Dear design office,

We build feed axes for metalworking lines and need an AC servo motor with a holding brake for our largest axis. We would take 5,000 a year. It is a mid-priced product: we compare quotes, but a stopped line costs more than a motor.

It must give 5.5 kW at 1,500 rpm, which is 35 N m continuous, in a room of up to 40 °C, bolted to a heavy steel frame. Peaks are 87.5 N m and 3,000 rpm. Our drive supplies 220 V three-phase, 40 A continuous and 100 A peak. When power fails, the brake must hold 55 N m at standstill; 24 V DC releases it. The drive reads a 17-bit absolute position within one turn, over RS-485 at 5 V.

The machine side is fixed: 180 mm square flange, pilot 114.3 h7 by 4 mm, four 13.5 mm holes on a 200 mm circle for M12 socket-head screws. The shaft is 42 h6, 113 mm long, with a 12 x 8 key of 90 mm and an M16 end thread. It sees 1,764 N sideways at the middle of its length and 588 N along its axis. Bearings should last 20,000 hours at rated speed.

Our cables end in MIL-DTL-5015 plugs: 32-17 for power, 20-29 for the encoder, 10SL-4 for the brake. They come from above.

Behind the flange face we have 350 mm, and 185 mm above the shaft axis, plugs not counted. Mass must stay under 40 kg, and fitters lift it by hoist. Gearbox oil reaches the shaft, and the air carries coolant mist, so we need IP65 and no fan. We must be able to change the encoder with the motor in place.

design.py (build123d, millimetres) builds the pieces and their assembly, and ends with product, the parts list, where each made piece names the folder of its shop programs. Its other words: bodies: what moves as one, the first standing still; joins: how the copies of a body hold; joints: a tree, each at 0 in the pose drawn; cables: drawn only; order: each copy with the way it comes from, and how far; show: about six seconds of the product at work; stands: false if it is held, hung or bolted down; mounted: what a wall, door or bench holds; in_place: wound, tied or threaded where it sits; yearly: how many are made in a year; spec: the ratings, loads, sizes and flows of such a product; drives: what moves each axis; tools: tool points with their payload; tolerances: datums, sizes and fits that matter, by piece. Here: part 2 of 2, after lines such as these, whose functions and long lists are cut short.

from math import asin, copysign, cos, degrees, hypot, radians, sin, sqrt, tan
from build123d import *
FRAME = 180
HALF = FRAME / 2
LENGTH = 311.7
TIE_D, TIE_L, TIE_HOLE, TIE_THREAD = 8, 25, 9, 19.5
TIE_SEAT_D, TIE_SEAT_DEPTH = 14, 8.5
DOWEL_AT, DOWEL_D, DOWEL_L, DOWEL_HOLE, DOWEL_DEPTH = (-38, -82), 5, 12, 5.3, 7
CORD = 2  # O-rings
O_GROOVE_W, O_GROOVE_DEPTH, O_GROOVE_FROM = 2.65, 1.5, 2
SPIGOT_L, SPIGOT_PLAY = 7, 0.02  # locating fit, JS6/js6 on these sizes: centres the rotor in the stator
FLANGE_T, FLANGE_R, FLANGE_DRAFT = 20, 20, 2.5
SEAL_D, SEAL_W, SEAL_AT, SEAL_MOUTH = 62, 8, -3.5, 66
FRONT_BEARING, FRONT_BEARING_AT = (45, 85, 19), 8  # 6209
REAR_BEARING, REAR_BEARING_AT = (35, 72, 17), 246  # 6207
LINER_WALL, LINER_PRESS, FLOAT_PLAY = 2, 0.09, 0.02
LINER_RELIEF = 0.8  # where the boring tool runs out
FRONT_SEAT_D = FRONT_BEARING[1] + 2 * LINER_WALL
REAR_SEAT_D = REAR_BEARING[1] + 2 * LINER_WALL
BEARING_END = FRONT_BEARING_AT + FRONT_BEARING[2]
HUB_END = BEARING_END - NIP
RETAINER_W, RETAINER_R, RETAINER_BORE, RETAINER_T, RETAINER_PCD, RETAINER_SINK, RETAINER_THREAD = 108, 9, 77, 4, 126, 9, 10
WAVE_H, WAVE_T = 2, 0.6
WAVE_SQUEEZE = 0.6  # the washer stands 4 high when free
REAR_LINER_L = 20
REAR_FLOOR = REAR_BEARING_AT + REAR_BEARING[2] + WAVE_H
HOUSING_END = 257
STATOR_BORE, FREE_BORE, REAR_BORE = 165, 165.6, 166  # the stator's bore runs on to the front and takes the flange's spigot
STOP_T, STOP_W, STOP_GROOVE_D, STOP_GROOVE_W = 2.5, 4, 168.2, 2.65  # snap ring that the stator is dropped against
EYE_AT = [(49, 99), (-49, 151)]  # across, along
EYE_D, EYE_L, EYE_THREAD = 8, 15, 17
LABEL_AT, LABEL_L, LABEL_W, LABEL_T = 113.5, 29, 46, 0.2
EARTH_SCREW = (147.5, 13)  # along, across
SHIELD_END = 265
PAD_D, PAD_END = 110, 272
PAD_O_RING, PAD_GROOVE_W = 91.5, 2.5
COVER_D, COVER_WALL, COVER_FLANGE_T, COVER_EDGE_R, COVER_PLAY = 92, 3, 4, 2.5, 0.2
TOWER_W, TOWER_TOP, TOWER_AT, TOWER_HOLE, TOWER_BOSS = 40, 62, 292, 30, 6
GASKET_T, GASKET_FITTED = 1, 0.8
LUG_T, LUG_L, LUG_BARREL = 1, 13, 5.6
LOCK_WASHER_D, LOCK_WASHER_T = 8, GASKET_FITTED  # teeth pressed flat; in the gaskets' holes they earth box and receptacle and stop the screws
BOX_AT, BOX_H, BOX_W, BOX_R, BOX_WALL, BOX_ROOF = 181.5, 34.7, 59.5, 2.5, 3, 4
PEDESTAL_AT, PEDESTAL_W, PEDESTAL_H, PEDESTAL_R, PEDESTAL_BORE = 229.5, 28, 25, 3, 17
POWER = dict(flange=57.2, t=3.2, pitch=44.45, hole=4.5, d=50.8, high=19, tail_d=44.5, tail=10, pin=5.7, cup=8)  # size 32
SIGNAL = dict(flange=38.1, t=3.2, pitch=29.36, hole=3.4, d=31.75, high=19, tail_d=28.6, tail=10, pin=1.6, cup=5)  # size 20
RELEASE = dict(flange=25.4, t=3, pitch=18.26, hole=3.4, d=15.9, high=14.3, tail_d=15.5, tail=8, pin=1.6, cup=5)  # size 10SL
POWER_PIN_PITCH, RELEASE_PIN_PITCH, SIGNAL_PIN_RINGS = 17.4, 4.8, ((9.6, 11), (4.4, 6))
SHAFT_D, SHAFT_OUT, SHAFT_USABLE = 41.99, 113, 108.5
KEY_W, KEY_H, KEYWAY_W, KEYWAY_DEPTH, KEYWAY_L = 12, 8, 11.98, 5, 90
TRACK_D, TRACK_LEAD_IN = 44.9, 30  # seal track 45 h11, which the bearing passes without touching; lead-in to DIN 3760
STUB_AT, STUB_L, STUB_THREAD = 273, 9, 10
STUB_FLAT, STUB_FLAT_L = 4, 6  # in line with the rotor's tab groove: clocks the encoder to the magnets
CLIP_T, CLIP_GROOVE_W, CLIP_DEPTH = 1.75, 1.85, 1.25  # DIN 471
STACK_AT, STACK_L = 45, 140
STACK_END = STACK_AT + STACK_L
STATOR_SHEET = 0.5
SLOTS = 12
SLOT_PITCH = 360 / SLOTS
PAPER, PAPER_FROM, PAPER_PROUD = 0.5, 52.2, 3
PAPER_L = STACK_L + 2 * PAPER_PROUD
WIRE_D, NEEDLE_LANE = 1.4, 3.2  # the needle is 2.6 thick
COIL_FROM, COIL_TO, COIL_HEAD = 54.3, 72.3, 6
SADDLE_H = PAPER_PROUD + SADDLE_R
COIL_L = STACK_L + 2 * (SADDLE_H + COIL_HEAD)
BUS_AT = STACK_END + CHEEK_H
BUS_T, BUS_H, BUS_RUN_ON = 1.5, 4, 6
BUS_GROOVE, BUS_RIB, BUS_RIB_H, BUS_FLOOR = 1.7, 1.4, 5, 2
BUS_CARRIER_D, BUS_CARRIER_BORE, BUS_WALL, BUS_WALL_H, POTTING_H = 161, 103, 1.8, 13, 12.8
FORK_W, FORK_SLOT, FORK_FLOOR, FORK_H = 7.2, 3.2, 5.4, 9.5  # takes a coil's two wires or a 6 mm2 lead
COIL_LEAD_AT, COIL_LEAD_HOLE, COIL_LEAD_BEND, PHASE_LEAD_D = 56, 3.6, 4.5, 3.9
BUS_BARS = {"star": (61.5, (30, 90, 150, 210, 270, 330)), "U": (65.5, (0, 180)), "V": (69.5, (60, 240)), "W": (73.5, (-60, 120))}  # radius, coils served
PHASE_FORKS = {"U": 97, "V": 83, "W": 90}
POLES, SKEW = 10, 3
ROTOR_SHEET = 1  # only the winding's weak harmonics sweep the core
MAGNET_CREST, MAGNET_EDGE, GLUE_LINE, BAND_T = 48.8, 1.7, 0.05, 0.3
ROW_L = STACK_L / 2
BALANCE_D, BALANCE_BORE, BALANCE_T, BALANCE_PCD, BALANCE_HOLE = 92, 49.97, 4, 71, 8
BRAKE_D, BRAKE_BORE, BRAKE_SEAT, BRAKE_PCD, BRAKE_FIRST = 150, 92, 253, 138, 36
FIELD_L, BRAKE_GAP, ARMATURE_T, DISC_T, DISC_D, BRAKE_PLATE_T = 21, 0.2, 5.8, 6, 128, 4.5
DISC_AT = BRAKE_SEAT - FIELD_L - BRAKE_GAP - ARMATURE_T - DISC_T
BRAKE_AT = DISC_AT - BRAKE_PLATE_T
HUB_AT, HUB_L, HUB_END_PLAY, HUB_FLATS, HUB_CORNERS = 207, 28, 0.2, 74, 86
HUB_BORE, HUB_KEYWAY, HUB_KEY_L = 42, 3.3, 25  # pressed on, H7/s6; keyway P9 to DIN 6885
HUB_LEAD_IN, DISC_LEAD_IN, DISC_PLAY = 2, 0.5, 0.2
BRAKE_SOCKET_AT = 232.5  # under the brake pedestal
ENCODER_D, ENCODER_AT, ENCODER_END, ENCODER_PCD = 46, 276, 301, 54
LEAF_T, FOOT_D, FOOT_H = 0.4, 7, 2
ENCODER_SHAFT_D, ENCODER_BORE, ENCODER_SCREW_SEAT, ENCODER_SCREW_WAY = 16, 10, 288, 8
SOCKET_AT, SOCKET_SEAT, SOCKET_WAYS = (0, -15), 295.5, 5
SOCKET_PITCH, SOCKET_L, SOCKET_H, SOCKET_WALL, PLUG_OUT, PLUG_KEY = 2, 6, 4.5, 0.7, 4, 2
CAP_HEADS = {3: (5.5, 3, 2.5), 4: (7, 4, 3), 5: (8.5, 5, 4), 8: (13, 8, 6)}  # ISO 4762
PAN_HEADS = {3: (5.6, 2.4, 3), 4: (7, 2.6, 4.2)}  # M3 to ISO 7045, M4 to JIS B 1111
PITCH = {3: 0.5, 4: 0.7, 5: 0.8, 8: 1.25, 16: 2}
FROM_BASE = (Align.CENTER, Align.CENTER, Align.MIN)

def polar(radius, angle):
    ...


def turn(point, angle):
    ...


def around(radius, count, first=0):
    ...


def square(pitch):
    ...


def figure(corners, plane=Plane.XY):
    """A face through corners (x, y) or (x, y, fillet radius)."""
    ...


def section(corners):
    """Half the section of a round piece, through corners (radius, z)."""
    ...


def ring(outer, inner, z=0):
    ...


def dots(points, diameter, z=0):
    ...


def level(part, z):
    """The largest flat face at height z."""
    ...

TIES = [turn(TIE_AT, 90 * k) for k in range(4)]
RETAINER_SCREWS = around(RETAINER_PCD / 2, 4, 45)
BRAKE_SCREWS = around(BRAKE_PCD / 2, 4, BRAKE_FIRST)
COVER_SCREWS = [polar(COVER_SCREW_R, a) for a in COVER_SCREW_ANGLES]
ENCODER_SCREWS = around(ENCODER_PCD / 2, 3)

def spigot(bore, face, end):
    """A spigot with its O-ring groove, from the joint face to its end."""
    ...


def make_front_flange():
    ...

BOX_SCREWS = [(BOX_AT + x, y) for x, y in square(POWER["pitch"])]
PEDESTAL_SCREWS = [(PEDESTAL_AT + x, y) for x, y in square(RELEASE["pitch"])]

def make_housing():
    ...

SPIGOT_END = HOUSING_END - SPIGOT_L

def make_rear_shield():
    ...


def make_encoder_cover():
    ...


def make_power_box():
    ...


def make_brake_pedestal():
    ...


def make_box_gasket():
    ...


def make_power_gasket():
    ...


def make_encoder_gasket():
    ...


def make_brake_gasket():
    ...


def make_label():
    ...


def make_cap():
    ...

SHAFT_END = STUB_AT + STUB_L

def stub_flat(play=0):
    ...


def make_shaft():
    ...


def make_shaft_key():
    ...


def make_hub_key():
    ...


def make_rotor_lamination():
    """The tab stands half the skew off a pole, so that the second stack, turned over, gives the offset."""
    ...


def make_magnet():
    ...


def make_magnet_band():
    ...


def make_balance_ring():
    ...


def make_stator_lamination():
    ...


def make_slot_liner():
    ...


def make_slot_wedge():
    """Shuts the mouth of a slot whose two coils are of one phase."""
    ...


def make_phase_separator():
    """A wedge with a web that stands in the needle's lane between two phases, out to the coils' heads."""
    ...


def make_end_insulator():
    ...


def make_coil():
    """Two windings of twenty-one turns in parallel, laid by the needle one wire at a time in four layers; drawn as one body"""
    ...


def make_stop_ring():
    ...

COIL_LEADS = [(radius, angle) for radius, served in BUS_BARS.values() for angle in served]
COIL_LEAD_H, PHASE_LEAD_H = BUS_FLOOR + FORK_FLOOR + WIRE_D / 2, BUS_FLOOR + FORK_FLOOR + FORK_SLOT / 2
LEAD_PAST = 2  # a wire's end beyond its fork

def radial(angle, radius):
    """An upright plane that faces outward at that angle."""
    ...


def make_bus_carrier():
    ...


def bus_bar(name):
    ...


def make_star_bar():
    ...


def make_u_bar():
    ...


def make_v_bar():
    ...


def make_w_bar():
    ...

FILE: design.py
def make_potting():
    """Fills the trough, over the bars, their forks and the wires' bare ends."""
    inner, outer, half = BUS_CARRIER_BORE / 2 + BUS_WALL / 2, (BUS_CARRIER_D - BUS_WALL) / 2, WIRE_D / 2 + 0.05
    cast_round = [make_bus_carrier(), *(Pos(0, 0, BUS_FLOOR) * bus_bar(name) for name in BUS_BARS)]
    with BuildPart() as part:
        extrude(ring(2 * outer, 2 * inner, BUS_FLOOR), POTTING_H - BUS_FLOOR)
        add(cast_round, mode=Mode.SUBTRACT)
        for radius, angle in COIL_LEADS:
            way = [(COIL_LEAD_AT - half, 0), (COIL_LEAD_AT - half, COIL_LEAD_H + half, COIL_LEAD_BEND + half), (radius + LEAD_PAST, COIL_LEAD_H + half),
                   (radius + LEAD_PAST, COIL_LEAD_H - half), (COIL_LEAD_AT + half, COIL_LEAD_H - half, COIL_LEAD_BEND - half), (COIL_LEAD_AT + half, 0)]
            extrude(figure(way, Plane.XZ.rotated((0, 0, angle))), FORK_SLOT / 2 + 0.1, both=True, mode=Mode.SUBTRACT)
        for name, angle in PHASE_FORKS.items():
            start = BUS_BARS[name][0] - LEAD_PAST
            with BuildSketch(radial(angle, start)):
                with Locations((0, PHASE_LEAD_H)):
                    Circle(PHASE_LEAD_D / 2)
            extrude(amount=outer + 1 - start, mode=Mode.SUBTRACT)
    return part.part


# ================================================================ Bearings and seals
def liner_outline(bore, seat, length):
    """Knurled outside, pressed in with its z = 0 end first, and bored to size in place; the bearing enters at the other end."""
    inner, outer = bore / 2, (seat + LINER_PRESS) / 2
    return [(inner + LINER_RELIEF, 0), (outer - 0.5, 0), (outer, 1), (outer, length), (inner + 0.5, length), (inner, length - 0.5), (inner, LINER_RELIEF)]


FRONT_LINER = liner_outline(FRONT_BEARING[1], FRONT_SEAT_D, HUB_END - FRONT_BEARING_AT)
REAR_LINER = liner_outline(REAR_BEARING[1] + FLOAT_PLAY, REAR_SEAT_D, REAR_LINER_L)


def make_front_liner():
    with BuildPart() as part:
        revolve(section(FRONT_LINER), Axis.Z)
    return part.part


def make_rear_liner():
    with BuildPart() as part:
        revolve(section(REAR_LINER), Axis.Z)
    return part.part


def make_bearing_retainer():
    with BuildPart() as part:
        with BuildSketch():
            RectangleRounded(RETAINER_W, RETAINER_W, RETAINER_R)
            Circle(RETAINER_BORE / 2, mode=Mode.SUBTRACT)
        extrude(amount=RETAINER_T)
        with Locations(*[(x, y, RETAINER_T) for x, y in RETAINER_SCREWS]):
            CounterSinkHole(2.25, RETAINER_SINK / 2, counter_sink_angle=90)
    return part.part


def ball_row(bore, outside, width, play=0):
    with BuildSketch(Plane.XZ) as sketch:
        with Locations(((bore + outside) / 4, width / 2)):
            Circle(0.15 * (outside - bore) + play)
    return sketch.sketch


def bearing_inner(bore, outside, width):
    shoulder = bore / 2 + 0.16 * (outside - bore)
    with BuildPart() as part:
        revolve(section([(bore / 2, 0, 1.1), (shoulder, 0), (shoulder, width), (bore / 2, width, 1.1)]), Axis.Z)
        revolve(ball_row(bore, outside, width, 0.03), Axis.Z, mode=Mode.SUBTRACT)
    return part.part


def bearing_outer(bore, outside, width):
    """The outer ring with its row of balls and both seals, as one body."""
    inner, shoulder = bore / 2 + 0.16 * (outside - bore) + 0.05, outside / 2 - 0.16 * (outside - bore)
    with BuildPart() as part:
        revolve(section([(shoulder, 0), (outside / 2, 0, 1.1), (outside / 2, width, 1.1), (shoulder, width)]), Axis.Z)
        revolve(ball_row(bore, outside, width), Axis.Z)
        for z in (0.6, width - 1.8):
            extrude(ring(2 * shoulder + 1, 2 * inner, z), 1.2)
    return part.part


def make_oil_seal():
    """Fitted greased, with its open side outward, toward the driven machine's oil."""
    lip, outer = TRACK_D / 2 - 0.1, SEAL_D / 2 + 0.05
    with BuildPart() as part:
        revolve(section([(lip + 0.2, 1.6), (lip + 3, 0.8), (lip + 3.5, 0), (outer, 0, 0.5), (outer, SEAL_W - 1), (outer - 0.4, SEAL_W), (outer - 1.8, SEAL_W),
                         (outer - 1.8, 2.4), (lip + 2.8, 2.4), (lip + 2.8, 6.5), (lip + 1, 6.5), (lip, 5.4), (lip, 4.8), (lip + 1.2, 2.4)]), Axis.Z)
    return part.part


def o_ring(bore):
    with BuildPart() as part:
        Torus((bore + CORD) / 2, CORD / 2)
    return part.part


def make_wave_washer():
    outer, inner, crest = REAR_BEARING[1] - 1, REAR_BEARING[1] - 9, 16.5
    low, high = -WAVE_SQUEEZE / 2, WAVE_H - WAVE_T + WAVE_SQUEEZE / 2
    wave = [(k * crest, high if k % 2 else low) for k in range(-3, 4)]
    with BuildPart() as part:
        with BuildSketch(Plane.XZ):
            with BuildLine():
                under = Spline(*wave, tangents=[(1, 0)] * len(wave))
                over = Spline(*[(x, z + WAVE_T) for x, z in wave], tangents=[(1, 0)] * len(wave))
                Line(under @ 0, over @ 0)
                Line(under @ 1, over @ 1)
            make_face()
        extrude(amount=outer, both=True)
        extrude(ring(outer, inner, -1), WAVE_H + 2, mode=Mode.INTERSECT)
    return part.part


def circlip(shaft):
    """DIN 471, as it sits in its groove."""
    bore = shaft / 2 - CLIP_DEPTH
    with BuildPart() as part:
        with BuildSketch():
            with Locations((0, 1)):
                Circle(bore + 3.7)
            with Locations((-4, -bore - 3), (4, -bore - 3)):
                Circle(3.4)
                Circle(1.25, mode=Mode.SUBTRACT)
            Circle(bore, mode=Mode.SUBTRACT)
            with Locations((0, -bore)):
                Rectangle(2.4, 16, mode=Mode.SUBTRACT)
        extrude(amount=CLIP_T)
    return part.part


# ================================================================ Brake
def hub_outline(play=0):
    with BuildSketch() as sketch:
        Rectangle(HUB_FLATS + play, HUB_FLATS + play)
        Circle(HUB_CORNERS / 2 + play, mode=Mode.INTERSECT)
    return sketch.sketch


def hub_compact(bore, keyway_w):
    with BuildPart() as part:
        extrude(hub_outline(), HUB_L)
        with BuildSketch():
            Circle(bore / 2)
            Rectangle((bore + HUB_BORE) / 4 + HUB_KEYWAY, keyway_w, align=(Align.MIN, Align.CENTER))
            with PolarLocations((HUB_BORE + HUB_CORNERS) / 4, 4, 45):
                Circle(6)
        extrude(amount=HUB_L, mode=Mode.SUBTRACT)
    return part.part


def make_brake_hub():
    with BuildPart() as part:
        add(hub_compact(HUB_BORE, KEYWAY_W))
        chamfer(level(part, HUB_L).outer_wire().edges(), HUB_LEAD_IN)  # finds the disc as the shield goes on
        revolve(section([(0, 0), (HUB_BORE / 2 + 0.5, 0), (HUB_BORE / 2, 0.5), (0, 0.5)]), Axis.Z, mode=Mode.SUBTRACT)
    return part.part


def socket_shell(ways):
    """Lies on z = 0 with its mouth toward -y, and has a slot for the plug's key."""
    with BuildPart() as part:
        Box(SOCKET_PITCH * (ways + 1), SOCKET_L, SOCKET_H, align=FROM_BASE)
        with Locations((0, -SOCKET_WALL, SOCKET_WALL)):
            Box(SOCKET_PITCH * (ways + 1) - 2 * SOCKET_WALL, SOCKET_L, SOCKET_H - 2 * SOCKET_WALL, align=FROM_BASE, mode=Mode.SUBTRACT)
            Box(PLUG_KEY + 0.1, SOCKET_L, SOCKET_H, align=FROM_BASE, mode=Mode.SUBTRACT)
    return part.part


def plug(ways):
    """As it sits in its socket."""
    length = SOCKET_L - SOCKET_WALL + PLUG_OUT
    with BuildPart() as part:
        with Locations((0, SOCKET_L / 2 - SOCKET_WALL - length / 2, SOCKET_WALL)):
            Box(SOCKET_PITCH * (ways + 1) - 2 * SOCKET_WALL, length, SOCKET_H - 2 * SOCKET_WALL, align=FROM_BASE)
            Box(PLUG_KEY, length, SOCKET_H - SOCKET_WALL, align=FROM_BASE)
    return part.part


BRAKE_SOCKET = Pos(0, (BRAKE_D + SOCKET_L) / 2 - 0.2, BRAKE_SOCKET_AT - SOCKET_H / 2 - BRAKE_AT) * Rot(0, 0, 180)


def make_brake_body():
    """Counter plate, spacers, armature, and field cup with its coil, springs and socket."""
    armature, field = BRAKE_PLATE_T + DISC_T + 0.05, BRAKE_SEAT - FIELD_L - BRAKE_AT
    socket = socket_shell(len(RELEASE_PINS))
    with BuildPart() as part:
        extrude(ring(BRAKE_D, BRAKE_BORE), BRAKE_PLATE_T - 0.05)
        extrude(ring(BRAKE_D - 2, BRAKE_BORE, armature), ARMATURE_T - 0.05)
        extrude(ring(BRAKE_D, BRAKE_BORE, field), FIELD_L)
        chamfer(part.faces().sort_by(Axis.Z)[-1].edges(), 0.5)
        extrude(dots(BRAKE_SCREWS, 8.5), field)
        extrude(dots(BRAKE_SCREWS, 5.5), field + FIELD_L, mode=Mode.SUBTRACT)
        with Locations(BRAKE_SOCKET):
            add(socket)
    return part.part


def make_brake_disc():
    with BuildPart() as part:
        extrude(dots([(0, 0)], DISC_D), DISC_T)
        extrude(hub_outline(DISC_PLAY), DISC_T, mode=Mode.SUBTRACT)
        chamfer([edge for z in (0, DISC_T) for edge in level(part, z).inner_wires()[0].edges()], DISC_LEAD_IN)
    return part.part


# ================================================================ Encoder
def make_encoder_body():
    """Case with bearings, glass disc, reading head and circuit, on a leaf that is stiff in torsion and gives along the shaft."""
    leaf, radius, bore = PAD_END + FOOT_H, ENCODER_D / 2, ENCODER_SHAFT_D / 2 + 0.03
    socket = socket_shell(SOCKET_WAYS)
    with BuildPart() as part:
        revolve(section([(bore, ENCODER_AT), (radius, ENCODER_AT), (radius, ENCODER_END, 1), (ENCODER_SCREW_WAY / 2, ENCODER_END),
                         (ENCODER_SCREW_WAY / 2, SOCKET_SEAT), (bore, SOCKET_SEAT)]), Axis.Z)
        with BuildSketch(Plane.XY.offset(SOCKET_SEAT)):
            with Locations((0, SOCKET_AT[1] + SOCKET_L / 2)):
                Rectangle(ENCODER_D, radius, align=(Align.CENTER, Align.MAX))
        extrude(amount=ENCODER_END - SOCKET_SEAT, mode=Mode.SUBTRACT)
        with Locations((*SOCKET_AT, SOCKET_SEAT)):
            add(socket)
        # Leaf, with three feet for the shield and three studs between them for the case
        with BuildSketch(Plane.XY.offset(leaf)):
            Circle((ENCODER_PCD + FOOT_D) / 2 + 0.5)
            Circle(radius - 5, mode=Mode.SUBTRACT)
        extrude(amount=LEAF_T)
        extrude(dots(ENCODER_SCREWS, FOOT_D, PAD_END), FOOT_H)
        extrude(dots(around(radius - 2.5, 3, 60), 4, leaf), ENCODER_AT - leaf)
        extrude(dots(ENCODER_SCREWS, 3.4, PAD_END), FOOT_H + LEAF_T, mode=Mode.SUBTRACT)
    return part.part


def make_encoder_shaft():
    """Hollow, with a flat for the stub's; the central screw draws it against the shaft's shoulder."""
    bore, floor, end = ENCODER_BORE / 2, SHAFT_END + 0.5, SOCKET_SEAT - 0.5
    with BuildPart() as part:
        revolve(section([(bore + 0.4, STUB_AT), (ENCODER_SHAFT_D / 2, STUB_AT), (ENCODER_SHAFT_D / 2, end), (ENCODER_SCREW_WAY / 2, end),
                         (ENCODER_SCREW_WAY / 2, ENCODER_SCREW_SEAT), (2.25, ENCODER_SCREW_SEAT), (2.25, floor), (bore, floor), (bore, STUB_AT + 0.4)]), Axis.Z)
        for length in (floor - SHAFT_END, 1 - STUB_FLAT_L):
            extrude(stub_flat(0.02), length)
    return part.part


# ================================================================ Receptacles and hardware
POWER_PINS = square(POWER_PIN_PITCH)
SIGNAL_PINS = [p for radius, count in SIGNAL_PIN_RINGS for p in around(radius, count)]
RELEASE_PINS = [(0, -RELEASE_PIN_PITCH / 2), (0, RELEASE_PIN_PITCH / 2)]


def receptacle(shell, pins):
    """Shell with its insert; z = 0 is the underside of the flange."""
    top, outer = shell["t"] + shell["high"], shell["d"] / 2
    with BuildPart() as part:
        with BuildSketch():
            RectangleRounded(shell["flange"], shell["flange"], (shell["flange"] - shell["pitch"]) / 2)
            with Locations(*square(shell["pitch"])):
                Circle(shell["hole"] / 2, mode=Mode.SUBTRACT)
        extrude(amount=shell["t"])
        revolve(section([(0, -shell["tail"]), (shell["tail_d"] / 2, -shell["tail"]), (shell["tail_d"] / 2, 0), (outer, 0), (outer, top - 0.6),
                         (outer - 0.6, top), (outer - 1.8, top), (outer - 1.8, shell["t"]), (0, shell["t"])]), Axis.Z)
        with Locations((outer - 2, 0, shell["t"])):
            Box(1.6, 1.8, shell["high"] - 2, align=FROM_BASE)  # polarising key
        extrude(dots(pins, shell["pin"], shell["t"]), -shell["t"] - shell["tail"], mode=Mode.SUBTRACT)
    return part.part


def contact(shell):
    radius, top = shell["pin"] / 2, shell["t"] + shell["high"] - 5
    with BuildPart() as part:
        revolve(section([(0, -shell["tail"] - shell["cup"]), (radius + 0.5, -shell["tail"] - shell["cup"]), (radius + 0.5, -shell["tail"]),
                         (radius, -shell["tail"]), (radius, top, radius * 0.8), (0, top)]), Axis.Z)
    return part.part


def make_eyebolt():
    """JIS B 1168 M8."""
    with BuildPart() as part:
        revolve(section([(0, -EYE_L), (EYE_D / 2 - 0.6, -EYE_L), (EYE_D / 2, 0.6 - EYE_L), (EYE_D / 2, 0), (8, 0), (7.8, 5, 1), (0, 5.5)]), Axis.Z)
        with Locations((0, 0, 17)):
            Torus(13.15, 3.15, rotation=(0, 90, 0))
    return part.part


def make_earth_lug():
    with BuildPart() as part:
        with BuildSketch():
            Circle(4.2)
            with Locations((LUG_L / 2, 0)):
                Rectangle(LUG_L, 4)
            Circle(2.15, mode=Mode.SUBTRACT)
        extrude(amount=LUG_T)
        with Locations((LUG_L - 3.5, 0, LUG_BARREL / 2 + 0.2)):
            Cylinder(LUG_BARREL / 2, 7, rotation=(0, 90, 0))
    return part.part


def make_lock_washer():
    with BuildPart() as part:
        extrude(ring(LOCK_WASHER_D, 4.3), LOCK_WASHER_T)
    return part.part


def shank(d, length):
    return [(0, -length), (d * 0.39, -length), (d / 2, d * 0.11 - length)]


def cap_screw(d, length):
    head, high, key = CAP_HEADS[d]
    with BuildPart() as part:
        revolve(section([*shank(d, length), (d / 2, 0), (head / 2, 0), (head / 2, high * 0.9), (head / 2 - high * 0.1, high), (0, high)]), Axis.Z)
        with BuildSketch(Plane.XY.offset(high)):
            RegularPolygon(key / 2, 6, major_radius=False)
        extrude(amount=-high * 0.55, mode=Mode.SUBTRACT)
    return part.part


def pan_screw(d, length):
    head, high, recess = PAN_HEADS[d]
    with BuildPart() as part:
        revolve(section([*shank(d, length), (d / 2, 0), (head / 2, 0), (head / 2, high, high * 0.6), (0, high)]), Axis.Z)
        with BuildSketch(Plane.XY.offset(high)):
            Rectangle(recess, d / 4)
            Rectangle(d / 4, recess)
        extrude(amount=-high * 0.6, mode=Mode.SUBTRACT)
    return part.part


def make_retainer_screw():
    with BuildPart() as part:
        revolve(section([*shank(4, 12), (2, -2.48), (4.48, 0), (0, 0)]), Axis.Z)
        with BuildSketch():
            RegularPolygon(1.25, 6, major_radius=False)
        extrude(amount=-1.5, mode=Mode.SUBTRACT)
    return part.part


def make_dowel():
    with BuildPart() as part:
        Cylinder(DOWEL_D / 2, DOWEL_L, align=FROM_BASE)
        chamfer(part.edges().filter_by(GeomType.CIRCLE), 0.5)
    return part.part


# ================================================================ Places
MOTOR = Pos(0, 0, HALF) * Location(Plane.YZ)
OVER = Rot(0, 180, 0)
BOX_FOOT = FRAME + GASKET_FITTED
LUG_SEAT = FRAME + LOCK_WASHER_T
POWER_SEAT = BOX_FOOT + BOX_H + GASKET_FITTED
RELEASE_SEAT = BOX_FOOT + PEDESTAL_H + GASKET_FITTED
SIGNAL_SEAT = HALF + TOWER_TOP + GASKET_FITTED
KEY_FLOOR = HALF + HUB_BORE / 2 - KEYWAY_DEPTH
SQUEEZE = (GASKET_T - GASKET_FITTED) / 2
COIL_END = STACK_END + SADDLE_H + COIL_HEAD
STATOR_SHEETS, ROW_SHEETS = round(STACK_L / STATOR_SHEET), round(ROW_L / ROTOR_SHEET)


def at(z, point=(0, 0), angle=0):
    """A place across the shaft, z behind the mounting face."""
    return MOTOR * Pos(*point, z) * Rot(0, 0, angle)


def on(along, height, point=(0, 0)):
    """An upright place above the shaft."""
    return Pos(along + point[0], point[1], height)


if __name__ == "__main__":
    stator_lamination, rotor_lamination, magnet = make_stator_lamination(), make_rotor_lamination(), make_magnet()
    slot_liner, coil, insulator, balance_ring = make_slot_liner(), make_coil(), make_end_insulator(), make_balance_ring()
    tie_screw, brake_screw, encoder_screw = cap_screw(TIE_D, TIE_L), cap_screw(5, 45), cap_screw(3, 8)
    box_screw, pedestal_screw, small_screw = pan_screw(4, 45), pan_screw(3, 35), pan_screw(3, 10)
    retainer_screw, dowel, eyebolt, brake_gasket = make_retainer_screw(), make_dowel(), make_eyebolt(), make_brake_gasket()
    lock_washer, slot_wedge, phase_separator = make_lock_washer(), make_slot_wedge(), make_phase_separator()
    power_contact, signal_contact, release_contact = contact(POWER), contact(SIGNAL), contact(RELEASE)
    o_groove = O_GROOVE_FROM + O_GROOVE_W / 2
    assembly = Compound(children=[
        MOTOR * make_housing(),  # Housing-1
        MOTOR * make_front_flange(),  # Front flange-1
        MOTOR * make_rear_shield(),  # Rear shield-1
        MOTOR * make_encoder_cover(),  # Encoder cover-1
        *[at(TIE_SEAT_DEPTH, p) * OVER * tie_screw for p in TIES],  # Frame screw
        *[at(SHIELD_END, p) * tie_screw for p in TIES],  # Frame screw
        *[at(z - DOWEL_L / 2, DOWEL_AT) * dowel for z in (FLANGE_T, HOUSING_END)],  # Dowel
        at(FLANGE_T + o_groove) * o_ring(STATOR_BORE - 2 * O_GROOVE_DEPTH),  # Flange O-ring-1
        at(HOUSING_END - o_groove) * o_ring(REAR_BORE - 2 * O_GROOVE_DEPTH),  # Shield O-ring-1
        at(PAD_END - O_GROOVE_DEPTH + CORD / 2) * o_ring(PAD_O_RING),  # Cover O-ring-1
        *[at(PAD_END + COVER_FLANGE_T, p) * small_screw for p in COVER_SCREWS],  # Cover screw
        at(SEAL_AT + SEAL_W) * OVER * make_oil_seal(),  # Oil seal-1
        at(FRONT_BEARING_AT) * make_front_liner(),  # Front liner-1
        at(FRONT_BEARING_AT) * bearing_outer(*FRONT_BEARING),  # Front bearing outer ring-1
        at(FRONT_BEARING_AT) * bearing_inner(*FRONT_BEARING),  # Front bearing inner ring-1
        at(BEARING_END) * make_bearing_retainer(),  # Bearing retainer-1
        *[at(BEARING_END + RETAINER_T, p) * retainer_screw for p in RETAINER_SCREWS],  # Retainer screw
        at(REAR_FLOOR) * OVER * make_rear_liner(),  # Rear liner-1
        at(REAR_BEARING_AT) * bearing_outer(*REAR_BEARING),  # Rear bearing outer ring-1
        at(REAR_BEARING_AT) * bearing_inner(*REAR_BEARING),  # Rear bearing inner ring-1
        at(REAR_FLOOR - WAVE_H) * make_wave_washer(),  # Wave washer-1
        at(STACK_AT - STOP_T) * make_stop_ring(),  # Stator stop ring-1
        *[at(STACK_AT + k * STATOR_SHEET) * stator_lamination for k in range(STATOR_SHEETS)],  # Stator lamination
        *[at(STACK_AT - PAPER_PROUD, angle=(k + 0.5) * SLOT_PITCH) * slot_liner for k in range(SLOTS)],  # Slot liner
        at(STACK_AT) * OVER * insulator,  # End insulator-1
        at(STACK_END) * insulator,  # End insulator-2
        *[at(STACK_AT + STACK_L / 2, angle=k * SLOT_PITCH) * coil for k in range(SLOTS)],  # Coil
        *[at(STACK_AT - PAPER_PROUD, angle=(k + 0.5) * SLOT_PITCH) * slot_wedge for k in range(0, SLOTS, 2)],  # Slot wedge
        *[at(COIL_END - COIL_L, angle=(k + 0.5) * SLOT_PITCH) * phase_separator for k in range(1, SLOTS, 2)],  # Phase separator
        at(BUS_AT) * make_bus_carrier(),  # Bus carrier-1
        at(BUS_AT + BUS_FLOOR) * make_star_bar(),  # Star bar-1
        at(BUS_AT + BUS_FLOOR) * make_u_bar(),  # U bar-1
        at(BUS_AT + BUS_FLOOR) * make_v_bar(),  # V bar-1
        at(BUS_AT + BUS_FLOOR) * make_w_bar(),  # W bar-1
        at(BUS_AT) * make_potting(),  # Potting-1
        MOTOR * make_shaft(),  # Shaft-1
        on(-SHAFT_OUT, KEY_FLOOR) * make_shaft_key(),  # Shaft key-1
        at(FRONT_BEARING_AT - CLIP_T) * circlip(FRONT_BEARING[0]),  # Bearing circlip-1
        *[at(z) * balance_ring for z in (STACK_AT - BALANCE_T, STACK_END)],  # Balance ring
        *[at(STACK_AT + k * ROTOR_SHEET) * rotor_lamination for k in range(ROW_SHEETS)],  # Rotor lamination
        *[at(STACK_AT + ROW_L + (k + 1) * ROTOR_SHEET) * OVER * rotor_lamination for k in range(ROW_SHEETS)],  # Rotor lamination
        *[at(STACK_AT + GLUE_LINE, angle=90 + SKEW / 2 + k * 360 / POLES) * magnet for k in range(POLES)],  # Magnet
        *[at(STACK_AT + ROW_L + GLUE_LINE, angle=90 - SKEW / 2 + k * 360 / POLES) * magnet for k in range(POLES)],  # Magnet
        at(STACK_AT) * make_magnet_band(),  # Magnet band-1
        on(HUB_AT + 1 + HUB_KEY_L / 2, KEY_FLOOR) * make_hub_key(),  # Hub key-1
        at(HUB_AT, angle=90) * make_brake_hub(),  # Brake hub-1
        at(HUB_AT + HUB_L + HUB_END_PLAY) * circlip(HUB_BORE),  # Hub circlip-1
        at(BRAKE_AT) * make_brake_body(),  # Brake body-1
        at(DISC_AT) * make_brake_disc(),  # Brake disc-1
        *[at(BRAKE_AT, p) * OVER * brake_screw for p in BRAKE_SCREWS],  # Brake screw
        at(BRAKE_AT) * BRAKE_SOCKET * plug(len(RELEASE_PINS)),  # Brake plug-1
        MOTOR * make_encoder_body(),  # Encoder body-1
        MOTOR * make_encoder_shaft(),  # Encoder shaft-1
        at(ENCODER_SCREW_SEAT) * cap_screw(4, 12),  # Hub screw-1
        at(SOCKET_SEAT, SOCKET_AT) * plug(SOCKET_WAYS),  # Encoder plug-1
        *[at(PAD_END + FOOT_H + LEAF_T, p) * encoder_screw for p in ENCODER_SCREWS],  # Encoder screw
        on(TOWER_AT, HALF + TOWER_TOP - SQUEEZE) * make_encoder_gasket(),  # Encoder gasket-1
        on(TOWER_AT, SIGNAL_SEAT) * receptacle(SIGNAL, SIGNAL_PINS),  # Encoder receptacle-1
        *[on(TOWER_AT, SIGNAL_SEAT, p) * signal_contact for p in SIGNAL_PINS],  # Encoder contact
        *[on(TOWER_AT, SIGNAL_SEAT + SIGNAL["t"], p) * small_screw for p in square(SIGNAL["pitch"])],  # Cover screw
        on(0, LUG_SEAT, EARTH_SCREW) * Rot(0, 0, -90) * make_earth_lug(),  # Earth lug-1
        *[on(0, z, EARTH_SCREW) * lock_washer for z in (FRAME, LUG_SEAT + LUG_T)],  # Earth washer
        *[on(0, z, p) * lock_washer for z in (FRAME, BOX_FOOT + BOX_H) for p in BOX_SCREWS],  # Earth washer
        on(0, LUG_SEAT + LUG_T + LOCK_WASHER_T, EARTH_SCREW) * pan_screw(4, 8),  # Earth screw-1
        on(BOX_AT, FRAME - SQUEEZE) * make_box_gasket(),  # Box gasket-1
        on(BOX_AT, BOX_FOOT) * make_power_box(),  # Power box-1
        on(BOX_AT, BOX_FOOT + BOX_H - SQUEEZE) * make_power_gasket(),  # Power gasket-1
        on(BOX_AT, POWER_SEAT) * receptacle(POWER, POWER_PINS),  # Power receptacle-1
        *[on(BOX_AT, POWER_SEAT, p) * power_contact for p in POWER_PINS],  # Power contact
        *[on(0, POWER_SEAT + POWER["t"], p) * box_screw for p in BOX_SCREWS],  # Box screw
        on(BOX_AT, POWER_SEAT + POWER["t"]) * make_cap(),  # Cap-1
        *[on(PEDESTAL_AT, z - SQUEEZE) * brake_gasket for z in (FRAME, BOX_FOOT + PEDESTAL_H)],  # Brake gasket
        on(PEDESTAL_AT, BOX_FOOT) * make_brake_pedestal(),  # Brake pedestal-1
        on(PEDESTAL_AT, RELEASE_SEAT) * receptacle(RELEASE, RELEASE_PINS),  # Brake receptacle-1
        *[on(PEDESTAL_AT, RELEASE_SEAT, p) * release_contact for p in RELEASE_PINS],  # Brake contact
        *[on(0, RELEASE_SEAT + RELEASE["t"], p) * pedestal_screw for p in PEDESTAL_SCREWS],  # Pedestal screw
        *[on(along, FRAME, (0, across)) * eyebolt for across, along in EYE_AT],  # Eyebolt
        on(LABEL_AT, FRAME) * make_label(),  # Label-1
    ])


# ================================================================ Product
def copies(name, count, first=1):
    return [f"{name}-{k}" for k in range(first, first + count)]


def world(z, point=(0, 0)):
    return [z, point[0], HALF + point[1]]


def cable(d, finish, *stations):
    return {"d": d, "finish": finish, "through": [["frame", list(point), list(way)] for point, way in stations]}


def made(folder, material, finish, **more):
    return {"folder": folder, "material": material, "finish": finish, **more}


def bought(name, material, finish, grams=None, **more):
    return {"bought": name, "material": material, "finish": finish, **({"grams": grams} if grams else {}), **more}


def shank_thread(d, length):
    return [{"male": True, "d": d, "pitch": PITCH[d], "from": [0, 0, 0], "to": [0, 0, -length]}]


def put(names, way=None, travel=None):
    return {"put": [names] if isinstance(names, str) else names, **({"from": way, "travel": travel} if way else {})}


def chain(names, how):
    return [[a, b, how] for a, b in zip(names, names[1:])]


def spigot_fit(bore, face, end):
    """Seats on the joint face, and locates by the lands on both sides of its O-ring."""
    steps = spigot(bore, face, end)
    lands = [[0, a[0], (a[1] + b[1]) / 2] for a, b in (steps[:2], steps[4:6])]
    return {"datums": [[0, HALF - 1, face], lands[0]], "features": [{"at": land, "size": "js6"} for land in lands]}


FRONT_REGISTER, REAR_REGISTER = [0, STATOR_BORE / 2, FLANGE_T + SPIGOT_L / 2], [0, REAR_BORE / 2, HOUSING_END - SPIGOT_L / 2]
FRONT, REAR, UP, DOWN = [-1, 0, 0], [1, 0, 0], [0, 0, 1], [0, 0, -1]
STATOR_STACK, ROTOR_STACK = copies("Stator lamination", STATOR_SHEETS), copies("Rotor lamination", 2 * ROW_SHEETS)
COILS, LINERS, MAGNETS = copies("Coil", SLOTS), copies("Slot liner", SLOTS), copies("Magnet", 2 * POLES)
WEDGES, SEPARATORS = copies("Slot wedge", SLOTS // 2), copies("Phase separator", SLOTS // 2)
BARS = ["Star bar-1", "U bar-1", "V bar-1", "W bar-1"]
BLACK = "#1d1d1f paint"
BRAKE = "spring-applied holding brake 55 N m, 24 V DC 20 W"
ENCODER = "hollow-shaft optical servo encoder, 17 bit absolute in a turn, RS-485, 5 V 0.15 A, 6000 rpm, 105 C with overheat alarm"


# Pins of the power receptacle, clockwise from its key as the plug sees them: A is U, B is V, C is W, D is earth
PIN_A, PIN_B, PIN_C, PIN_D = 3, 2, 1, 0

# Service loops in the power box (along, across, height), so that the receptacle lifts 40 clear for soldering: pin, colour, way
POWER_LEADS = {
    "U": (PIN_A, "red", [(200.5, -2.5, 186.5), (191.5, 13.5, 193.5), (177.5, 16, 188.5), (173, 4.5, 180), (181.5, -8, 182.5)]),
    "V": (PIN_B, "white", [(201, 12.5, 185.5), (187.5, 21, 194), (170.5, 19.5, 187.5), (162.5, 9, 183), (166.5, -4.5, 185.5)]),
    "W": (PIN_C, "black", [(203.5, -7, 192), (189, -22, 194.5), (176, -22.5, 188.5), (169.5, -13, 183.5), (171.5, 0.5, 185.5)]),
    "earth": (PIN_D, "#8ab020", [(152, -10.5, 186.5), (165.5, -14.5, 192.5), (180, -18, 188.5), (190.5, -9.5, 183.5), (192.5, 3, 187)]),
}
WIRE_COLOURS = ["red", "black", "blue", "white", "grey"]
ENCODER_PINS = [SIGNAL_PINS[k] for k in (9, 10, 0, 1, 2)]  # the rearmost contacts


def outward(angle):
    return [0, *polar(1, angle)]


def power_lead(name, *start):
    """6 mm2, from its start through its service loop to a solder cup."""
    pin, colour, loop = POWER_LEADS[name]
    cup = [BOX_AT + POWER_PINS[pin][0], POWER_PINS[pin][1], POWER_SEAT - POWER["tail"] - POWER["cup"]]
    points = [start[-1][0], *loop, cup]
    stations = [(point, [b - a for a, b in zip(before, after)]) for before, point, after in zip(points, points[1:], points[2:])]
    return cable(PHASE_LEAD_D, f"{colour} plastic", *start, *stations, (cup, UP))


def phase_lead(name):
    """Fused in its bar's fork, and gripped by the potting up to the trough's wall."""
    angle = PHASE_FORKS[name]
    return power_lead(name, *[(world(BUS_AT + PHASE_LEAD_H, polar(radius, angle)), outward(angle)) for radius in (BUS_BARS[name][0], BUS_CARRIER_D / 2)])


def earth_lead():
    return power_lead("earth", ([EARTH_SCREW[0], EARTH_SCREW[1] - LUG_L, LUG_SEAT + LUG_BARREL / 2 + 0.2], [0, -1, 0]))


def coil_lead(radius, angle, side):
    """One of a coil's two wires: up through the trough's floor, over the ribs and into its fork."""
    place = lambda r, z: world(z, turn((r, side * WIRE_D / 2), angle))
    level = BUS_AT + COIL_LEAD_H
    return cable(WIRE_D, "copper", (place(COIL_LEAD_AT, COIL_END), REAR), (place(COIL_LEAD_AT, level - COIL_LEAD_BEND), REAR),
                 (place(COIL_LEAD_AT + COIL_LEAD_BEND, level), outward(angle)), (place(radius + BUS_T / 2, level), outward(angle)))


def coil_link(angle, side):
    """The wire runs on unbroken from a coil to its neighbour of the same phase."""
    radius = (COIL_FROM + COIL_TO + side * WIRE_D) / 2
    return cable(WIRE_D, "copper", *[(world(COIL_END - COIL_HEAD, polar(radius, angle + step)), outward(angle + 90)) for step in (-2.5, 2.5)])


def encoder_wire(way, pin, colour):
    """From the plug, round a service loop behind the encoder, to a solder cup."""
    across = SOCKET_AT[0] + (way - (SOCKET_WAYS - 1) / 2) * SOCKET_PITCH
    mouth, level, back = SOCKET_AT[1] - SOCKET_L / 2 - PLUG_OUT, SOCKET_SEAT + SOCKET_H / 2, LENGTH - COVER_WALL - 2
    cup = [TOWER_AT + pin[0], pin[1], SIGNAL_SEAT - SIGNAL["tail"] - SIGNAL["cup"]]
    turning = mouth - 10
    return cable(1.1, colour, (world(level, (across, mouth)), DOWN), (world(level, (across, turning)), DOWN),
                 (world((level + back) / 2, (across, turning - (back - level) / 2)), REAR),
                 (world(back, (across, turning)), UP), (world(back, (across, ENCODER_D / 2)), UP), (cup, UP))


def brake_lead(across):
    """Pigtail of 100, coiled in the pedestal: its plug goes into the brake's socket while the pedestal is held aside."""
    top, radius, drop, first = RELEASE_SEAT - RELEASE["tail"] - RELEASE["cup"], 5.8, 1, copysign(90, across) + 70
    place = lambda angle, height: [PEDESTAL_AT + polar(radius, angle)[0], polar(radius, angle)[1], height]
    coil = [(place(first + 90 * k, top - 5 - k * drop), [*polar(1, first + 90 * (k + 1)), -0.1]) for k in range(9)]
    mouth = [BRAKE_SOCKET_AT, copysign(SOCKET_PITCH / 2, -across), HALF + BRAKE_SOCKET.position.Y + SOCKET_L / 2 + PLUG_OUT]
    return cable(1.1, "yellow plastic", ([PEDESTAL_AT, across, top], DOWN), *coil, (mouth, DOWN))


product = {
    "name": "AC servo motor, 180 frame, 5.5 kW, with brake",
    "yearly": 5000,
    "pieces": {
        "Housing": made("housing", "aluminium 6063-T6", BLACK),
        "Front flange": made("front_flange", "aluminium A380", "aluminium", inside=BLACK),  # all black but for its machined faces
        "Rear shield": made("rear_shield", "aluminium A380", BLACK),
        "Encoder cover": made("encoder_cover", "aluminium A380", BLACK),
        "Power box": made("power_box", "aluminium A380", BLACK),
        "Brake pedestal": made("brake_pedestal", "aluminium 6063-T6", BLACK),
        "Shaft": made("shaft", "steel C45", "steel"),
        # The sheets of both cores have an insulating phosphate coat; the rotor's flux is all but steady, so low-carbon steel serves there
        "Stator lamination": made("stator_lamination", "electrical steel M400-50A", "steel"),
        "Rotor lamination": made("rotor_lamination", "steel DC01", "steel"),
        "Balance ring": made("balance_ring", "stainless steel 304", "stainless steel"),
        "Front liner": made("front_liner", "steel C45", "steel"),
        "Rear liner": made("rear_liner", "steel C45", "steel"),
        "Bearing retainer": made("bearing_retainer", "steel DC01", "zinc steel"),
        "End insulator": made("end_insulator", "PA6-GF30 V0", "#e4dcc0 plastic"),
        "Slot liner": made("slot_liner", "PET", "#f0ead8 plastic", flexible=True),
        "Slot wedge": made("slot_wedge", "PET", "#f0ead8 plastic", flexible=True),
        "Phase separator": made("phase_separator", "PET", "#f0ead8 plastic", flexible=True),
        "Bus carrier": made("bus_carrier", "PBT-GF30 V0", "black plastic"),
        "Star bar": made("star_bar", "copper", "copper"),
        "U bar": made("u_bar", "copper", "copper"),
        "V bar": made("v_bar", "copper", "copper"),
        "W bar": made("w_bar", "copper", "copper"),
        "Brake hub": made("brake_hub", "sintered steel", "blackened steel"),
        "Cap": made("cap", "TPE", "#1d1d1f plastic"),
        "Box gasket": made("box_gasket", "rubber NBR", "black rubber"),
        "Power gasket": made("power_gasket", "rubber NBR", "black rubber"),
        "Encoder gasket": made("encoder_gasket", "rubber NBR", "black rubber"),
        "Brake gasket": made("brake_gasket", "rubber NBR", "black rubber"),
        "Label": made("label", "PET", "#b4b6b8 plastic"),
        "Coil": bought("enamelled copper winding wire 1.4 mm, class F, 2 x 7.5 m", "copper", "copper", 207),
        "Potting": bought("epoxy potting resin, class F, UL94 V0", "epoxy resin", "#3a2a1c plastic", 150),
        "Magnet": bought("NdFeB arc magnet N38SH, crowned, 25 x 4.75 x 70", "steel", "nickel", 47),
        "Magnet band": bought("glass-fibre banding tape with epoxy", "glass fibre", "#c9b36a plastic", 24),
        "Front bearing outer ring": bought("ball bearing 6209-2RS, 45 x 85 x 19", "bearing steel 100Cr6", "steel", 290),
        "Front bearing inner ring": bought("ball bearing 6209-2RS, 45 x 85 x 19", "bearing steel 100Cr6", "steel", 130),
        "Rear bearing outer ring": bought("ball bearing 6207-2RS, 35 x 72 x 17", "bearing steel 100Cr6", "steel", 200),
        "Rear bearing inner ring": bought("ball bearing 6207-2RS, 35 x 72 x 17", "bearing steel 100Cr6", "steel", 90),
        "Wave washer": bought("wave spring washer 63 x 71 x 0.6, 4 high when free", "spring steel", "blackened steel", flexible=True),
        "Bearing circlip": bought("circlip DIN 471 45 x 1.75", "spring steel", "blackened steel", flexible=True),
        "Hub circlip": bought("circlip DIN 471 42 x 1.75", "spring steel", "blackened steel", flexible=True),
        "Stator stop ring": bought("snap ring for a 165 bore, 4 x 2.5", "spring steel", "blackened steel", flexible=True),
        "Oil seal": bought("radial shaft seal 45 x 62 x 8, FKM", "rubber FKM", "#5e2420 rubber", 18),
        "Flange O-ring": bought("ORING 162x2", "rubber NBR", "black rubber"),
        "Shield O-ring": bought("ORING 163x2", "rubber NBR", "black rubber"),
        "Cover O-ring": bought("ORING 91.5x2", "rubber NBR", "black rubber"),
        "Shaft key": bought("parallel key DIN 6885 12 x 8 x 90, one end round", "steel C45", "steel"),
        "Hub key": bought("parallel key DIN 6885 A 12 x 8 x 25", "steel C45", "steel"),
        "Brake body": bought(BRAKE, "steel", "zinc steel", 2500),
        "Brake disc": bought(BRAKE, "phenolic laminate", "#5a4632 plastic", 110),
        "Brake plug": bought("keyed crimp housing, 2 ways, 2 mm pitch, 2 A 125 C", "PBT-GF30", "white plastic", 0.3),
        "Encoder body": bought(ENCODER, "aluminium", "#2b2e2b plastic", 85),
        "Encoder shaft": bought(ENCODER, "stainless steel 303", "stainless steel", 25),
        "Encoder plug": bought("keyed crimp housing, 5 ways, 2 mm pitch, 2 A 105 C", "PA6", "white plastic", 0.5),
        "Power receptacle": bought("receptacle MS3102A32-17P, 500 V 80 A", "aluminium", BLACK, 95),
        "Power contact": bought("receptacle MS3102A32-17P, 500 V 80 A", "brass", "silver", 9),
        "Encoder receptacle": bought("receptacle MS3102A20-29P, 17 contacts 13 A", "aluminium", "#2b2e2b paint", 35),
        "Encoder contact": bought("receptacle MS3102A20-29P, 17 contacts 13 A", "brass", "silver", 0.6),
        "Brake receptacle": bought("receptacle MS3102A10SL-4P, 2 contacts 13 A", "aluminium", "#2b2e2b paint", 11),
        "Brake contact": bought("receptacle MS3102A10SL-4P, 2 contacts 13 A", "brass", "silver", 0.5),
        "Earth lug": bought("ring terminal 6 mm2, M4", "copper", "tin"),
        "Earth washer": bought("serrated lock washer DIN 6798 A 4.3", "spring steel", "zinc steel"),
        "Eyebolt": bought("eyebolt JIS B 1168 M8", "stainless steel 304", "chrome", threads=shank_thread(EYE_D, EYE_L)),
        # All screws go in with thread-locking compound, except the earth screw and the eyebolts
        "Frame screw": {"bought": "ISO4762 M8x25", "finish": "blackened steel"},
        "Brake screw": {"bought": "ISO4762 M5x45"},
        "Hub screw": {"bought": "ISO4762 M4x12"},
        "Encoder screw": {"bought": "ISO4762 M3x8"},
        "Retainer screw": {"bought": "ISO10642 M4x12"},
        "Box screw": bought("pan head screw JIS B 1111 M4x45", "steel", BLACK, threads=shank_thread(4, 45)),
        "Pedestal screw": {"bought": "ISO7045 M3x35", "finish": BLACK},
        "Cover screw": {"bought": "ISO7045 M3x10", "finish": BLACK},
        "Earth screw": bought("pan head screw JIS B 1111 M4x8", "steel", "zinc steel", threads=shank_thread(4, 8)),
        "Dowel": {"bought": "ISO2338 5x12"},
    },
    "tolerances": {
        "Housing": {"datums": [[0, HALF - 1, FLANGE_T], FRONT_REGISTER],
                    "features": [{"at": FRONT_REGISTER, "size": "JS6"}, {"at": REAR_REGISTER, "size": "JS6", "position": 0.02}]},
        "Front flange": spigot_fit(STATOR_BORE, FLANGE_T, HUB_END),
        "Rear shield": spigot_fit(REAR_BORE, HOUSING_END, SPIGOT_END),
    },
    "bodies": {
        "frame": ["Housing-1"],
        "rotor": ["Shaft-1", "Shaft key-1", "Bearing circlip-1", "Front bearing inner ring-1", "Rear bearing inner ring-1",
                  *copies("Balance ring", 2), *ROTOR_STACK, *MAGNETS, "Magnet band-1", "Hub key-1", "Brake hub-1", "Hub circlip-1",
                  "Brake disc-1", "Encoder shaft-1", "Hub screw-1"],
    },
    "joins": [
        # The coated sheets are bonded as they are stacked
        *chain(STATOR_STACK, "glue"), *chain(ROTOR_STACK[:ROW_SHEETS], "glue"), *chain(ROTOR_STACK[ROW_SHEETS:], "glue"),
        *[[sheet, "Housing-1", "press"] for sheet in STATOR_STACK],  # shrunk in
        *[[sheet, "Shaft-1", "press"] for sheet in ROTOR_STACK],
        # Impregnating resin bonds the winding
        *[[liner, STATOR_STACK[0], "glue"] for liner in LINERS],
        ["End insulator-1", STATOR_STACK[0], "glue"], ["End insulator-2", STATOR_STACK[-1], "glue"],
        *[[coil, "End insulator-2", "glue"] for coil in COILS],
        *[[wedge, coil, "glue"] for wedge, coil in (*zip(WEDGES, COILS[::2]), *zip(SEPARATORS, COILS[1::2]))],
        ["Bus carrier-1", "End insulator-2", "glue"], *[["Potting-1", held, "glue"] for held in ("Bus carrier-1", *BARS)],
        *[[magnet, ROTOR_STACK[ROW_SHEETS // 2 + k // POLES * ROW_SHEETS], "glue"] for k, magnet in enumerate(MAGNETS)],
        ["Magnet band-1", MAGNETS[0], "glue"],
        *[[ring_, "Shaft-1", "press"] for ring_ in (*copies("Balance ring", 2), "Front bearing inner ring-1", "Rear bearing inner ring-1", "Brake hub-1")],
        ["Shaft key-1", "Shaft-1", "press"],  # tight between its flanks only
        ["Front liner-1", "Front flange-1", "press"], ["Rear liner-1", "Rear shield-1", "press"],
        ["Oil seal-1", "Front flange-1", "press"],
        *[[dowel_, "Housing-1", "press"] for dowel_ in copies("Dowel", 2)],
        ["Encoder plug-1", "Encoder body-1", "press"], ["Brake plug-1", "Brake body-1", "press"],  # held by their sockets' friction locks
        ["Cap-1", "Power receptacle-1", "press"], ["Label-1", "Housing-1", "glue"],
    ],
    "joints": [{"name": "shaft", "type": "hinge", "on": "frame", "moves": "rotor", "at": world(0), "axis": REAR}],
    "drives": [{"joint": "shaft", "by": ["Coil-1", "Magnet-1"], "rated": 35, "peak": 87.5, "speed": 18000, "brake": True}],
    "tools": [{"on": "Shaft-1", "at": world(-SHAFT_OUT / 2), "payload_kg": 180}],  # 1764 N radial
    # Rails, all from the servo drive in its cabinet, which fuses them and guards against overload, and whose stop circuit cuts the first two:
    #   220 V three-phase, 40 A rated, 100 A peak: power receptacle (80 A contacts) -> 6 mm2 leads U red, V white, W black
    #     -> bus bars -> two coil pairs a phase -> star bar. Round the bore the coils are wound + - - + three times over,
    #     and the magnets face north and south in turn. Green-yellow lead: power receptacle -> earth lug on the housing.
    #     Serrated washers on bare faces bond the housing to the box, and the box to the receptacle's shell.
    #   24 V DC, 0.83 A, from the drive's brake relay: brake receptacle -> two yellow leads -> plug -> brake coil. Unpowered, the brake holds.
    #   5 V DC, 0.15 A: encoder receptacle -> five-wire harness (5 V, 0 V, data +, data -, screen) -> plug -> encoder.
    "cables": [
        *[phase_lead(name) for name in PHASE_FORKS],
        earth_lead(),
        *[coil_lead(radius, angle, side) for radius, angle in COIL_LEADS for side in (-1, 1)],
        *[coil_link((k + 0.5) * SLOT_PITCH, side) for k in range(0, SLOTS, 2) for side in (-1, 1)],
        *[brake_lead(across) for _, across in RELEASE_PINS],
        *[encoder_wire(way, pin, f"{colour} plastic") for way, (pin, colour) in enumerate(zip(ENCODER_PINS, WIRE_COLOURS))],
    ],
    "order": [
        put("Housing-1"),
        put(["Dowel-1"], FRONT, 15), put(["Dowel-2"], REAR, 15), put("Stator stop ring-1", FRONT, 30),
        {"group": "stator", "steps": [
            *[put(sheet, REAR, 10) for sheet in STATOR_STACK],
            put(LINERS, REAR, PAPER_L + 5),
            put("End insulator-1", FRONT, 15), put("End insulator-2", REAR, 15),
            {"put": COILS, "in_place": "wound"},
            put([*WEDGES, *SEPARATORS], FRONT, COIL_L + 5),
            put("Bus carrier-1", REAR, 15), put(BARS, REAR, 15)]},
        # On the bench, coil ends and phase leads are laid in the forks, which stand free above the ribs and are fused shut on them;
        # then the winding is tested and impregnated.
        # At 180 C the housing's bore is 0.37 clear of the stack, which drops onto the stop ring with its phase leads lifted rearward
        put("@stator", REAR, 240),
        # With the housing still on end, the leads are laid in the trough's notches and out through their way, and the trough is filled
        {"put": ["Potting-1"], "in_place": "poured"},
        # On a mandrel in the stator's bore, with the winding sealed off, the housing's seats for both spigots are finished to size now
        # The phase leads are led through gaskets and box, and soldered to the receptacle, which is then screwed down on their loops
        put("Box gasket-1", UP, 10), put(copies("Earth washer", 4, 3), UP, 10),
        put("Earth washer-1", UP, 10), put("Earth lug-1", UP, 10), put("Earth washer-2", UP, 10), put("Earth screw-1", UP, 15),
        put("Power box-1", UP, 20), put("Power gasket-1", UP, 10), put(copies("Earth washer", 4, 7), UP, 10),
        put(["Power receptacle-1", *copies("Power contact", len(POWER_PINS))], UP, 25), put(copies("Box screw", 4), UP, 50),
        {"group": "rotor", "steps": [
            put("Shaft-1"),
            put("Balance ring-1", REAR, 250),
            {"group": "front core", "steps": [put(sheet, REAR, 10) for sheet in ROTOR_STACK[:ROW_SHEETS]]}, put("@front core", REAR, 245),
            {"group": "rear core", "steps": [put(sheet, REAR, 10) for sheet in ROTOR_STACK[ROW_SHEETS:]]}, put("@rear core", REAR, 175),
            put("Balance ring-2", REAR, 105),
            *[put(magnet, outward(90 + SKEW * (0.5 - k // POLES) + k * 360 / POLES), 15) for k, magnet in enumerate(MAGNETS)],
            {"put": ["Magnet band-1"], "in_place": "wound"},
            put("Hub key-1", UP, 15), put("Brake hub-1", REAR, 75), put("Hub circlip-1", REAR, 55),
            put(["Rear bearing inner ring-1", "Rear bearing outer ring-1"], REAR, 45),
            {"group": "flange", "steps": [
                put("Front flange-1"), put("Front liner-1", REAR, 25),  # the liner is bored now
                put(["Front bearing inner ring-1", "Front bearing outer ring-1"], REAR, 25),
                put("Bearing retainer-1", REAR, 10), put(copies("Retainer screw", 4), REAR, 20), put("Flange O-ring-1", REAR, 15)]},
            put("@flange", FRONT, 150),
            put("Bearing circlip-1", FRONT, 125), put("Oil seal-1", FRONT, 125)]},
        put("@rotor", FRONT, 280),
        put(copies("Frame screw", 4), FRONT, 40),
        {"group": "shield", "steps": [
            put("Rear shield-1"), put("Rear liner-1", FRONT, 25),  # the liner is bored now
            put("Wave washer-1", FRONT, 25), put("Shield O-ring-1", FRONT, 15),  # both stuck in with grease
            # With 24 V on the brake, its disc is centred and squared on a gauge in the liner; switched off, the springs keep it so
            put(["Brake body-1", "Brake disc-1"], FRONT, 20), put(copies("Brake screw", 4), FRONT, 50)]},
        put("@shield", REAR, 80),  # with the shaft's key upward, and rocked until the hub's lead-in finds the disc
        put(copies("Frame screw", 4, 5), REAR, 40),
        # The brake receptacle comes with its pigtail and plug, which pass through pedestal and gaskets
        put("Brake plug-1", UP, 15),
        put("Brake gasket-1", UP, 10), put("Brake pedestal-1", UP, 20), put("Brake gasket-2", UP, 10),
        put(["Brake receptacle-1", *copies("Brake contact", len(RELEASE_PINS))], UP, 20), put(copies("Pedestal screw", 4), UP, 40),
        put(["Encoder body-1", "Encoder shaft-1"], REAR, 25), put("Hub screw-1", REAR, 30), put(copies("Encoder screw", 3), REAR, 35),
        {"group": "cover", "steps": [
            put("Encoder cover-1"), put("Encoder gasket-1", UP, 35),
            put(["Encoder receptacle-1", *copies("Encoder contact", len(SIGNAL_PINS))], UP, 50), put(copies("Cover screw", 4, 5), UP, 40)]},
        put("Cover O-ring-1", REAR, 30), put("Encoder plug-1", DOWN, 8),
        put("@cover", REAR, 35), put(copies("Cover screw", 4), REAR, 45),
        # Phasing: with the brake released, direct current from U to V pulls the rotor onto a pole, and that angle is stored in the encoder as its zero
        put([*copies("Eyebolt", 2), "Label-1", "Shaft key-1", "Cap-1"], UP, 25),
    ],
    "show": [{"move": {"shaft": 720}, "seconds": 2.5}, {"move": {"shaft": 630}, "seconds": 1}, {"move": {"shaft": 0}, "seconds": 2.5}],
    "stands": False,
    "mounted": ["Front flange-1"],
    "spec": {
        "grams": 36000,  # with brake, an estimate
        "size": [LENGTH + SHAFT_OUT, FRAME, None],
        "volts": 220, "watts": 5500, "ip": 65,
        "mates": [["Front flange-1", "PCD 200"], ["Shaft-1", "M16"]],
        "loads": [{"on": "Shaft-1", "newtons": 1764, "way": DOWN, "at": world(-SHAFT_OUT / 2)},
                  {"on": "Shaft-1", "newtons": 588, "way": REAR, "at": world(-SHAFT_OUT)},
                  {"joint": "shaft", "newton_metres": 87.5}],
    },
}
